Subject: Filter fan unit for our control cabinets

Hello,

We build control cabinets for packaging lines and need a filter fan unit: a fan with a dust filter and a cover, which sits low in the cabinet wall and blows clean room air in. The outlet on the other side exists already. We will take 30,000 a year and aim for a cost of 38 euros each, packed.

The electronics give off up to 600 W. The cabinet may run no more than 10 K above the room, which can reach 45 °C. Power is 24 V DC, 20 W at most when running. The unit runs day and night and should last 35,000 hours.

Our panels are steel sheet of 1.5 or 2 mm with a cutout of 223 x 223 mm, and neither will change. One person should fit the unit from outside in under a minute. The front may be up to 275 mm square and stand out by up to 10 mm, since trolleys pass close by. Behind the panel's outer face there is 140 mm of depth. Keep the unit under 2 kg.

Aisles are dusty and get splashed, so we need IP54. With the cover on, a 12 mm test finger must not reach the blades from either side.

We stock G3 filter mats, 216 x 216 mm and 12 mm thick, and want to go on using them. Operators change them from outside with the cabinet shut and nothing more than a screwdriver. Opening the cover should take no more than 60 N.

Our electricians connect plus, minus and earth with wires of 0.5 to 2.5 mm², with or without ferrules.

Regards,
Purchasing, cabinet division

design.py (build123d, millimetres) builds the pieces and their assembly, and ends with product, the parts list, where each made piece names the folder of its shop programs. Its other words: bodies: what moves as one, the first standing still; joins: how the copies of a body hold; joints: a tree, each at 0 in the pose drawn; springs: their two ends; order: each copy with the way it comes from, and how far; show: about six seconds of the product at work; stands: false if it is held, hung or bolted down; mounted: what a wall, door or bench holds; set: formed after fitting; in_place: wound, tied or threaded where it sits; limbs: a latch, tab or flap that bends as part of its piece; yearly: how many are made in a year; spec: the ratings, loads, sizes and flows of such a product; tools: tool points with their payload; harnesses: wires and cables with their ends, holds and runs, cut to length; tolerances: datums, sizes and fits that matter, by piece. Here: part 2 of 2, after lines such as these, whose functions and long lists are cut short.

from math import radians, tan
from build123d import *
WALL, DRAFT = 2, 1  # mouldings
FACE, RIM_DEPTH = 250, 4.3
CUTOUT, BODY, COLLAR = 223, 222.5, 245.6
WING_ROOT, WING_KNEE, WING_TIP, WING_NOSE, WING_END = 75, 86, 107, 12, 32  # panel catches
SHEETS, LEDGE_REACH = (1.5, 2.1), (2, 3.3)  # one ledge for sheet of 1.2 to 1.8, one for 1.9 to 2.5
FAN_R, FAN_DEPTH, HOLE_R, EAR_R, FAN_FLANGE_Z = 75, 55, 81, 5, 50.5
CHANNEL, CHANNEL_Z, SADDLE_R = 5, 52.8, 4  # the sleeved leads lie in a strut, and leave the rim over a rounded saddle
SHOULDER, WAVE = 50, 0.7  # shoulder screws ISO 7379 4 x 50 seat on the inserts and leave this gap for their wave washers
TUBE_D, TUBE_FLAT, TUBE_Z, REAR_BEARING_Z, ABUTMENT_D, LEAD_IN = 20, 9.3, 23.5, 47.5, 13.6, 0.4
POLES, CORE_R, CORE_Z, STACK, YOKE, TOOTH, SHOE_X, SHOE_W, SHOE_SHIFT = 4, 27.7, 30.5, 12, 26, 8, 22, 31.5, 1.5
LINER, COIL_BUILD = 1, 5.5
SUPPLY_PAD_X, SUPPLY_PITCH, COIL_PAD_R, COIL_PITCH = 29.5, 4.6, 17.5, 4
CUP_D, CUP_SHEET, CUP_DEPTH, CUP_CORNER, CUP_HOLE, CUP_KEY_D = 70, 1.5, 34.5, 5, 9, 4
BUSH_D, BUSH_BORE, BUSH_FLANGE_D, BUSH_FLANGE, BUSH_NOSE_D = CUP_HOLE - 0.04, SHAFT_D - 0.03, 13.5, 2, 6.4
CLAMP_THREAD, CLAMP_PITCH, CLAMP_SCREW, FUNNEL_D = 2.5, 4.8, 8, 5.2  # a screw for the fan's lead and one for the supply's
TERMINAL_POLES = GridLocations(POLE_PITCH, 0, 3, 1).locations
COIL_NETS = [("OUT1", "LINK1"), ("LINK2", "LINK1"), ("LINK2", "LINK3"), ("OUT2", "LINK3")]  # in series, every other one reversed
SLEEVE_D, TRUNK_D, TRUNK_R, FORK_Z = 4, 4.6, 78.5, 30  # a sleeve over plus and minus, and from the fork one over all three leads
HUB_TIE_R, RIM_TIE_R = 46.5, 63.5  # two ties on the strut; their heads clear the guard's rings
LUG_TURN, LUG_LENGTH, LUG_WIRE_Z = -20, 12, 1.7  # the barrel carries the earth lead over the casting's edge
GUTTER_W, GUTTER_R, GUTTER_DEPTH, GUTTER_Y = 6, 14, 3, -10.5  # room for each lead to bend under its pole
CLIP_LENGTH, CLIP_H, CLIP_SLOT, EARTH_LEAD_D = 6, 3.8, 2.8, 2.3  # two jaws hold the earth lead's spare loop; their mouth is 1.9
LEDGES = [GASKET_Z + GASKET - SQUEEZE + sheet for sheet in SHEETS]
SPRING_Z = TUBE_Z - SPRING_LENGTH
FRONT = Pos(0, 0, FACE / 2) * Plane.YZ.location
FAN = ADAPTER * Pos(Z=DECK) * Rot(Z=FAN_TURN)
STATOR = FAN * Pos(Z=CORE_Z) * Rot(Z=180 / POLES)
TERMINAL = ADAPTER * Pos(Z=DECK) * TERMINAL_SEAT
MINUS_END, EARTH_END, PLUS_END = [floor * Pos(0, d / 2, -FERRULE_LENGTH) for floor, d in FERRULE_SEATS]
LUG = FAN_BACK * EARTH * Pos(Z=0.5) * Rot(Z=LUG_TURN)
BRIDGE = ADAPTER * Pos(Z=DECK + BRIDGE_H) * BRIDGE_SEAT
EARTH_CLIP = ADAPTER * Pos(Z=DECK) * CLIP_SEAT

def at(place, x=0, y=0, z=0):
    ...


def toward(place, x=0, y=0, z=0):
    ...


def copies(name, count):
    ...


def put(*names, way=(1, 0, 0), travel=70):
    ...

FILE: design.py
def catch(x, y):
    """A panel catch bends in until it passes the cutout's edge."""
    xs, ys = sorted((x * (WING_ROOT + 1), x * (WING_TIP + 0.3))), sorted((y * (BODY / 2 - WALL - 0.3), y * (BODY / 2 + LEDGE_REACH[-1] + 0.3)))
    return {"name": f"{'upper' if y > 0 else 'lower'} {'left' if x > 0 else 'right'} catch", "of": "Frame-1",
            "box": [[xs[0], ys[0], LEDGES[0] - 0.5], [xs[1], ys[1], WING_END]],
            "at": at(FRONT, x * WING_ROOT, y * (BODY - WALL) / 2, LEDGES[0]), "axis": [-x * y, 0, 0], "range": [0, 6]}


def coil_ends(i):
    """Both ends of a coil's own enamelled wire are threaded through the board's pads behind it, soldered and trimmed to 1."""
    pole, head = STATOR * Rot(Z=360 / POLES * i), STACK / 2 + LINER + COIL_BUILD
    return {
        "name": f"Coil {i + 1} ends", "after": "Board-1",
        "ends": {"coil": {"on": f"Coil-{i + 1}", "by": "lead", "at": at(pole, COIL_PAD_R, 0, head), "out": toward(pole, z=1), "row": toward(pole, y=-1), "pitch": COIL_PITCH},
                 "pads": {"board": "Board-1", "ref": f"J{i + 2}"}},
        "runs": [["coil", 5, "pads"]],
        "wires": [[net, f"coil.{pin}", f"pads.{pin}", "0.14 mm2 enamel orange", 0.74] for pin, net in enumerate(COIL_NETS[i], 1)],
    }


def clamped_end(clamp, ferrule, place):
    return {"on": clamp, "drawn": ferrule, "by": "ferrule", "at": place.position, "out": toward(place, z=-1)}


def strut_tie(radius):
    return {"tie": "Fan housing-1", "at": at(FAN, radius, 0, CHANNEL_Z + SLEEVE_D / 2), "along": toward(FAN, x=1)}


def fan_leads():
    """Soldered in before the rotor goes on; along a strut, over the rim, where the earth lead joins, down to the deck and under the terminal."""
    minus, earth, plus = (TERMINAL * pole * Pos(0, GUTTER_Y, -GUTTER_DEPTH / 2) for pole in TERMINAL_POLES)
    return {
        "name": "Fan leads", "after": "Board screw-2",
        "ends": {"board": {"board": "Board-1", "ref": "J1", "out": toward(FAN, z=1)},
                 "lug": {"on": "Earth screw-1", "drawn": "Earth lug-1", "by": "ring M4", "at": at(LUG, 0, LUG_LENGTH, LUG_WIRE_Z), "out": toward(LUG, y=1), "after": "Earth screw-1"},
                 "minus": clamped_end("Terminal clamp-1", "Ferrule-1", MINUS_END),
                 "earth": clamped_end("Terminal clamp-2", "Earth ferrule-1", EARTH_END),
                 "plus": clamped_end("Terminal clamp-3", "Ferrule-2", PLUS_END)},
        "holds": {"hub": strut_tie(HUB_TIE_R), "rim": strut_tie(RIM_TIE_R),
                  "fork": {"at": at(FAN, TRUNK_R, 0, FORK_Z), "along": toward(FAN, z=-1)},
                  "deck": {"tie": "Adapter-1", "at": at(BRIDGE, z=TRUNK_D / 2), "along": toward(BRIDGE, y=1), "after": "Cover screw-2"},
                  "clip": {"by": "Adapter-1", "at": at(EARTH_CLIP, z=EARTH_LEAD_D / 2), "along": toward(EARTH_CLIP, x=-1), "after": "Cover screw-2"}},
        "runs": [["board", 21, "hub"],
                 {"via": ["hub", RIM_TIE_R - HUB_TIE_R, "rim", 36, "fork", 35, "deck"], "cover": "sleeve"},
                 ["lug", 36, "fork"],
                 ["deck", 29, at(plus), "plus"],
                 ["deck", 54, at(TERMINAL, 0, -19, 5), at(minus), "minus"],
                 ["deck", 62, at(TERMINAL, -3, -15, 13), at(TERMINAL, -23, -13, 2), "clip"],  # a spare loop beside the terminal: earth is the last lead to be pulled
                 ["clip", 53, at(TERMINAL, -17, -27, 1.5), at(TERMINAL, -2, -20, 1.5), at(earth, y=-1.5), "earth"]],
        "wires": [["+24V", "plus.1", "board.1", "0.5 mm2 red", 0.66], ["GND", "minus.1", "board.2", "0.5 mm2 black", 0.66],
                  ["PE", "earth.1", "lug.1", "0.75 mm2 green-yellow"]],
    }


FROM_FRONT, INSULATORS = (-1, 0, 0), ("Insulator-1", "Board carrier-1")
product = {
    "name": "Enclosure filter fan",
    "yearly": 30000,
    "pieces": {
        "Frame": {"folder": "frame", "material": "PC-ABS V0", "finish": "#a9aba4 plastic"},
        "Grille": {"folder": "grille", "material": "PC-ABS V0", "finish": "#c6c3b8 plastic"},
        "Gasket": {"folder": "gasket", "material": "foam", "finish": "black rubber"},  # soft polyurethane foam, about 40 kPa as squeezed
        "Filter mat": {"folder": "filter_mat", "material": "felt", "finish": "white felt"},  # polyester fleece
        "Adapter": {"folder": "adapter", "material": "PC-ABS V0", "finish": "#f4eef0 plastic"},
        "Fan housing": {"folder": "fan_housing", "material": "aluminium A380", "finish": "#7d7e76 cast aluminium"},
        "Board": {"folder": "board", "material": "FR4", "finish": "green plastic"},
        "Stator core": {"folder": "stator_core", "material": "electrical steel M400-50A", "finish": "steel"},
        "Insulator": {"folder": "insulator", "material": "PA6 V0", "finish": "black plastic"},
        "Board carrier": {"folder": "board_carrier", "material": "PA6 V0", "finish": "black plastic"},
        "Coil": {"folder": "coil", "material": "copper winding", "finish": "copper"},
        "Impeller": {"folder": "impeller", "material": "PA6-GF30 V0", "finish": "black plastic"},
        "Shaft": {"folder": "shaft", "material": "stainless steel 420", "finish": "stainless steel"},
        "Rotor cup": {"folder": "rotor_cup", "material": "steel DC01", "finish": "zinc steel"},
        "Rotor bush": {"folder": "rotor_bush", "material": "brass C260", "finish": "brass", "set": True},
        "Magnet": {"folder": "magnet", "material": "ceramic ferrite magnet", "finish": "dark grey"},
        "Preload spring": {"folder": "preload_spring", "material": "spring steel", "finish": "steel"},
        "Label": {"folder": "label", "material": "PET", "finish": "light grey plastic"},
        "Terminal body": {"folder": "terminal_body", "material": "PA6 V0", "finish": "#8c8d88 plastic"},
        "Terminal cover": {"folder": "terminal_cover", "material": "PA6 V0", "finish": "#747572 plastic"},
        "Terminal clamp": {"folder": "terminal_clamp", "material": "brass C360", "finish": "nickel"},
        "Bearing outer ring": {"bought": "BEARING 625"},
        "Bearing inner ring": {"bought": "BEARING 625"},
        "Retaining clip": {"bought": "DIN6799 3.2"},
        "Insert": {"bought": "INSERT M3x8"},
        "Adapter screw": {"bought": "TAPPING 3.5x13"},
        "Cover screw": {"bought": "TAPPING 2.9x45"},
        "Board screw": {"bought": "ISO7045 M3x6"},
        "Board washer": {"bought": "DIN137 M3"},
        "Clamp screw": {"bought": "slotted cheese head screw ISO 1207 M2.5x8, flat point", "material": "cold-heading steel C10C", "finish": "zinc steel", "grams": 0.45,
                        "threads": [{"male": True, "d": CLAMP_THREAD, "pitch": 0.45, "from": [0, 0, 0], "to": [0, 0, -CLAMP_SCREW]}]},
        "Earth screw": {"bought": "ISO7045 M4x8"},
        "Fan screw": {"bought": "shoulder screw ISO 7379 4x50 M3", "material": "stainless steel 304", "finish": "stainless steel", "grams": 6,
                      "threads": [{"male": True, "d": 3, "pitch": 0.5, "from": [0, 0, -SHOULDER], "to": [0, 0, -SHOULDER - 7]}]},  # 0.6 Nm against its shoulder
        "Fan washer": {"bought": "DIN137 M4"},
        "Toothed washer": {"bought": "toothed washer DIN 6798 A4.3", "material": "spring steel", "finish": "zinc steel", "grams": 0.2},
        "Earth lug": {"bought": "ring lug DIN 46234 4-1", "material": "copper", "finish": "tin", "grams": 0.7},
        "Ferrule": {"bought": "wire end ferrule DIN 46228-1 0.5-6", "material": "copper", "finish": "tin", "grams": 0.03},
        "Earth ferrule": {"bought": "wire end ferrule DIN 46228-1 0.75-6", "material": "copper", "finish": "tin", "grams": 0.04},
        "Guard": {"bought": "wire finger guard for 150 mm fan, holes at 162", "material": "mild steel S235", "finish": "chrome", "grams": 35},
    },
    "bodies": {
        "housing": ["Frame-1"],
        "rotor": ["Impeller-1", "Shaft-1", "Rotor cup-1", "Rotor bush-1", "Magnet-1", "Preload spring-1", "Retaining clip-1", *copies("Bearing inner ring", 2)],
    },
    "joins": [
        ["Grille-1", "Frame-1", "snap"],
        ["Gasket-1", "Frame-1", "glue"],
        *[[insert, "Adapter-1", "press"] for insert in copies("Insert", 2)],  # knurled and set in hot
        *[[ring, "Fan housing-1", "glue"] for ring in copies("Bearing outer ring", 2)],  # retaining compound; the spring holds each to its shoulder
        ["Stator core-1", "Fan housing-1", "glue"],
        *[[insulator, "Stator core-1", "glue"] for insulator in INSULATORS],  # wound over and varnished
        *[[coil, insulator, "glue"] for coil in copies("Coil", POLES) for insulator in INSULATORS],  # wound on and varnished
        ["Board-1", "Board carrier-1", "press"],
        ["Rotor bush-1", "Rotor cup-1", "stake"],
        ["Shaft-1", "Rotor bush-1", "press"],
        ["Impeller-1", "Rotor cup-1", "overmould"],
        ["Magnet-1", "Rotor cup-1", "glue"],
        ["Retaining clip-1", "Shaft-1", "snap"],
        ["Label-1", "Fan housing-1", "glue"],
    ],
    "tolerances": {"Rotor bush": {"features": [{"at": [0, 0, CUP_SHEET], "d": BUSH_BORE, "size": "H7"}]}},  # press fit on the ground shaft
    "joints": [{"name": "fan", "type": "hinge", "on": "housing", "moves": "rotor", "at": FAN.position, "axis": [-1, 0, 0]}],
    "limbs": [catch(x, y) for x in (-1, 1) for y in (-1, 1)],
    "springs": [{"copy": "Preload spring-1", "from": ["rotor", at(FAN, z=SPRING_Z)], "to": ["rotor", at(FAN, z=TUBE_Z)]}],
    "harnesses": [*(coil_ends(i) for i in range(POLES)), fan_leads()],
    "order": [
        {"group": "stator", "steps": [
            {"put": ["Stator core-1"]}, put("Board carrier-1"), put("Insulator-1", way=FROM_FRONT),
            {"put": copies("Coil", POLES), "in_place": "wound"}, put("Board-1")]},  # the board goes on its pegs, and the coils' ends are soldered to it
        {"group": "rotor", "steps": [
            {"put": ["Rotor cup-1"]}, put("Rotor bush-1"), put("Shaft-1"), put("Impeller-1", way=FROM_FRONT),  # moulded over them, not pushed on
            put("Magnet-1"), put("Preload spring-1")]},  # magnetised, then balanced to G6.3: 3 g mm in each plane
        {"group": "fan", "steps": [
            {"put": ["Fan housing-1"]},
            put("Bearing outer ring-1", "Bearing inner ring-1", way=FROM_FRONT), put("Bearing outer ring-2", "Bearing inner ring-2"),
            put("@stator", way=FROM_FRONT), put(*copies("Board washer", 2), way=FROM_FRONT), put(*copies("Board screw", 2), way=FROM_FRONT),
            put("@rotor", way=FROM_FRONT), {"put": ["Retaining clip-1"], "path": [at(FAN, -6) - FAN.position, [20, 0, 0]]}, put("Label-1"),
            put("Toothed washer-1"), put("Earth lug-1"), put("Earth screw-1")]},
        {"group": "adapter", "steps": [{"put": ["Adapter-1"]}, put(*copies("Insert", 2))]},
        {"put": ["Frame-1"]}, put("Gasket-1"), put("@adapter"), put(*copies("Adapter screw", 4)),
        put("@fan"), put("Guard-1"), put(*copies("Fan washer", 2)), put(*copies("Fan screw", 2), travel=80),
        {"group": "terminal", "steps": [  # held beside the fan's rim while the front screws clamp its leads
            {"put": ["Terminal body-1"]}, put(*copies("Terminal clamp", 3)), put(*copies("Ferrule", 2), "Earth ferrule-1", way=FROM_FRONT, travel=30),
            put(*copies("Clamp screw", 6), way=toward(TERMINAL, y=1), travel=20)]},
        put("@terminal"), put("Terminal cover-1"), put(*copies("Cover screw", 2)), put("Filter mat-1", way=FROM_FRONT), put("Grille-1", way=FROM_FRONT),
    ],
    "show": [{"move": {"fan": 360}, "seconds": 1.5}, {"move": {"fan": 2880}, "seconds": 4.5, "steady": True}],
    "stands": False,
    "mounted": ["Frame-1", "Gasket-1"],
    "spec": {
        "size": [126, FACE, FACE], "grams": 1680, "volts": 24, "amps": 0.66, "watts": 16, "ip": 54, "watts_lost": 5, "cooling": "AF",
        "mates": [["Frame-1", f"cutout {CUTOUT}"], ["Fan housing-1", f"PCD {2 * HOLE_R}"]],
        "swap": {"pull": FROM_FRONT, "grip": "Grille-1", "release": "snap", "live": False, "tools": True},
        "flows": [{"of": "air", "in": at(FRONT, 50, 6, 1), "out": at(FAN * Rot(Z=45), 55, 0, FAN_DEPTH - 1)}],
    },
}
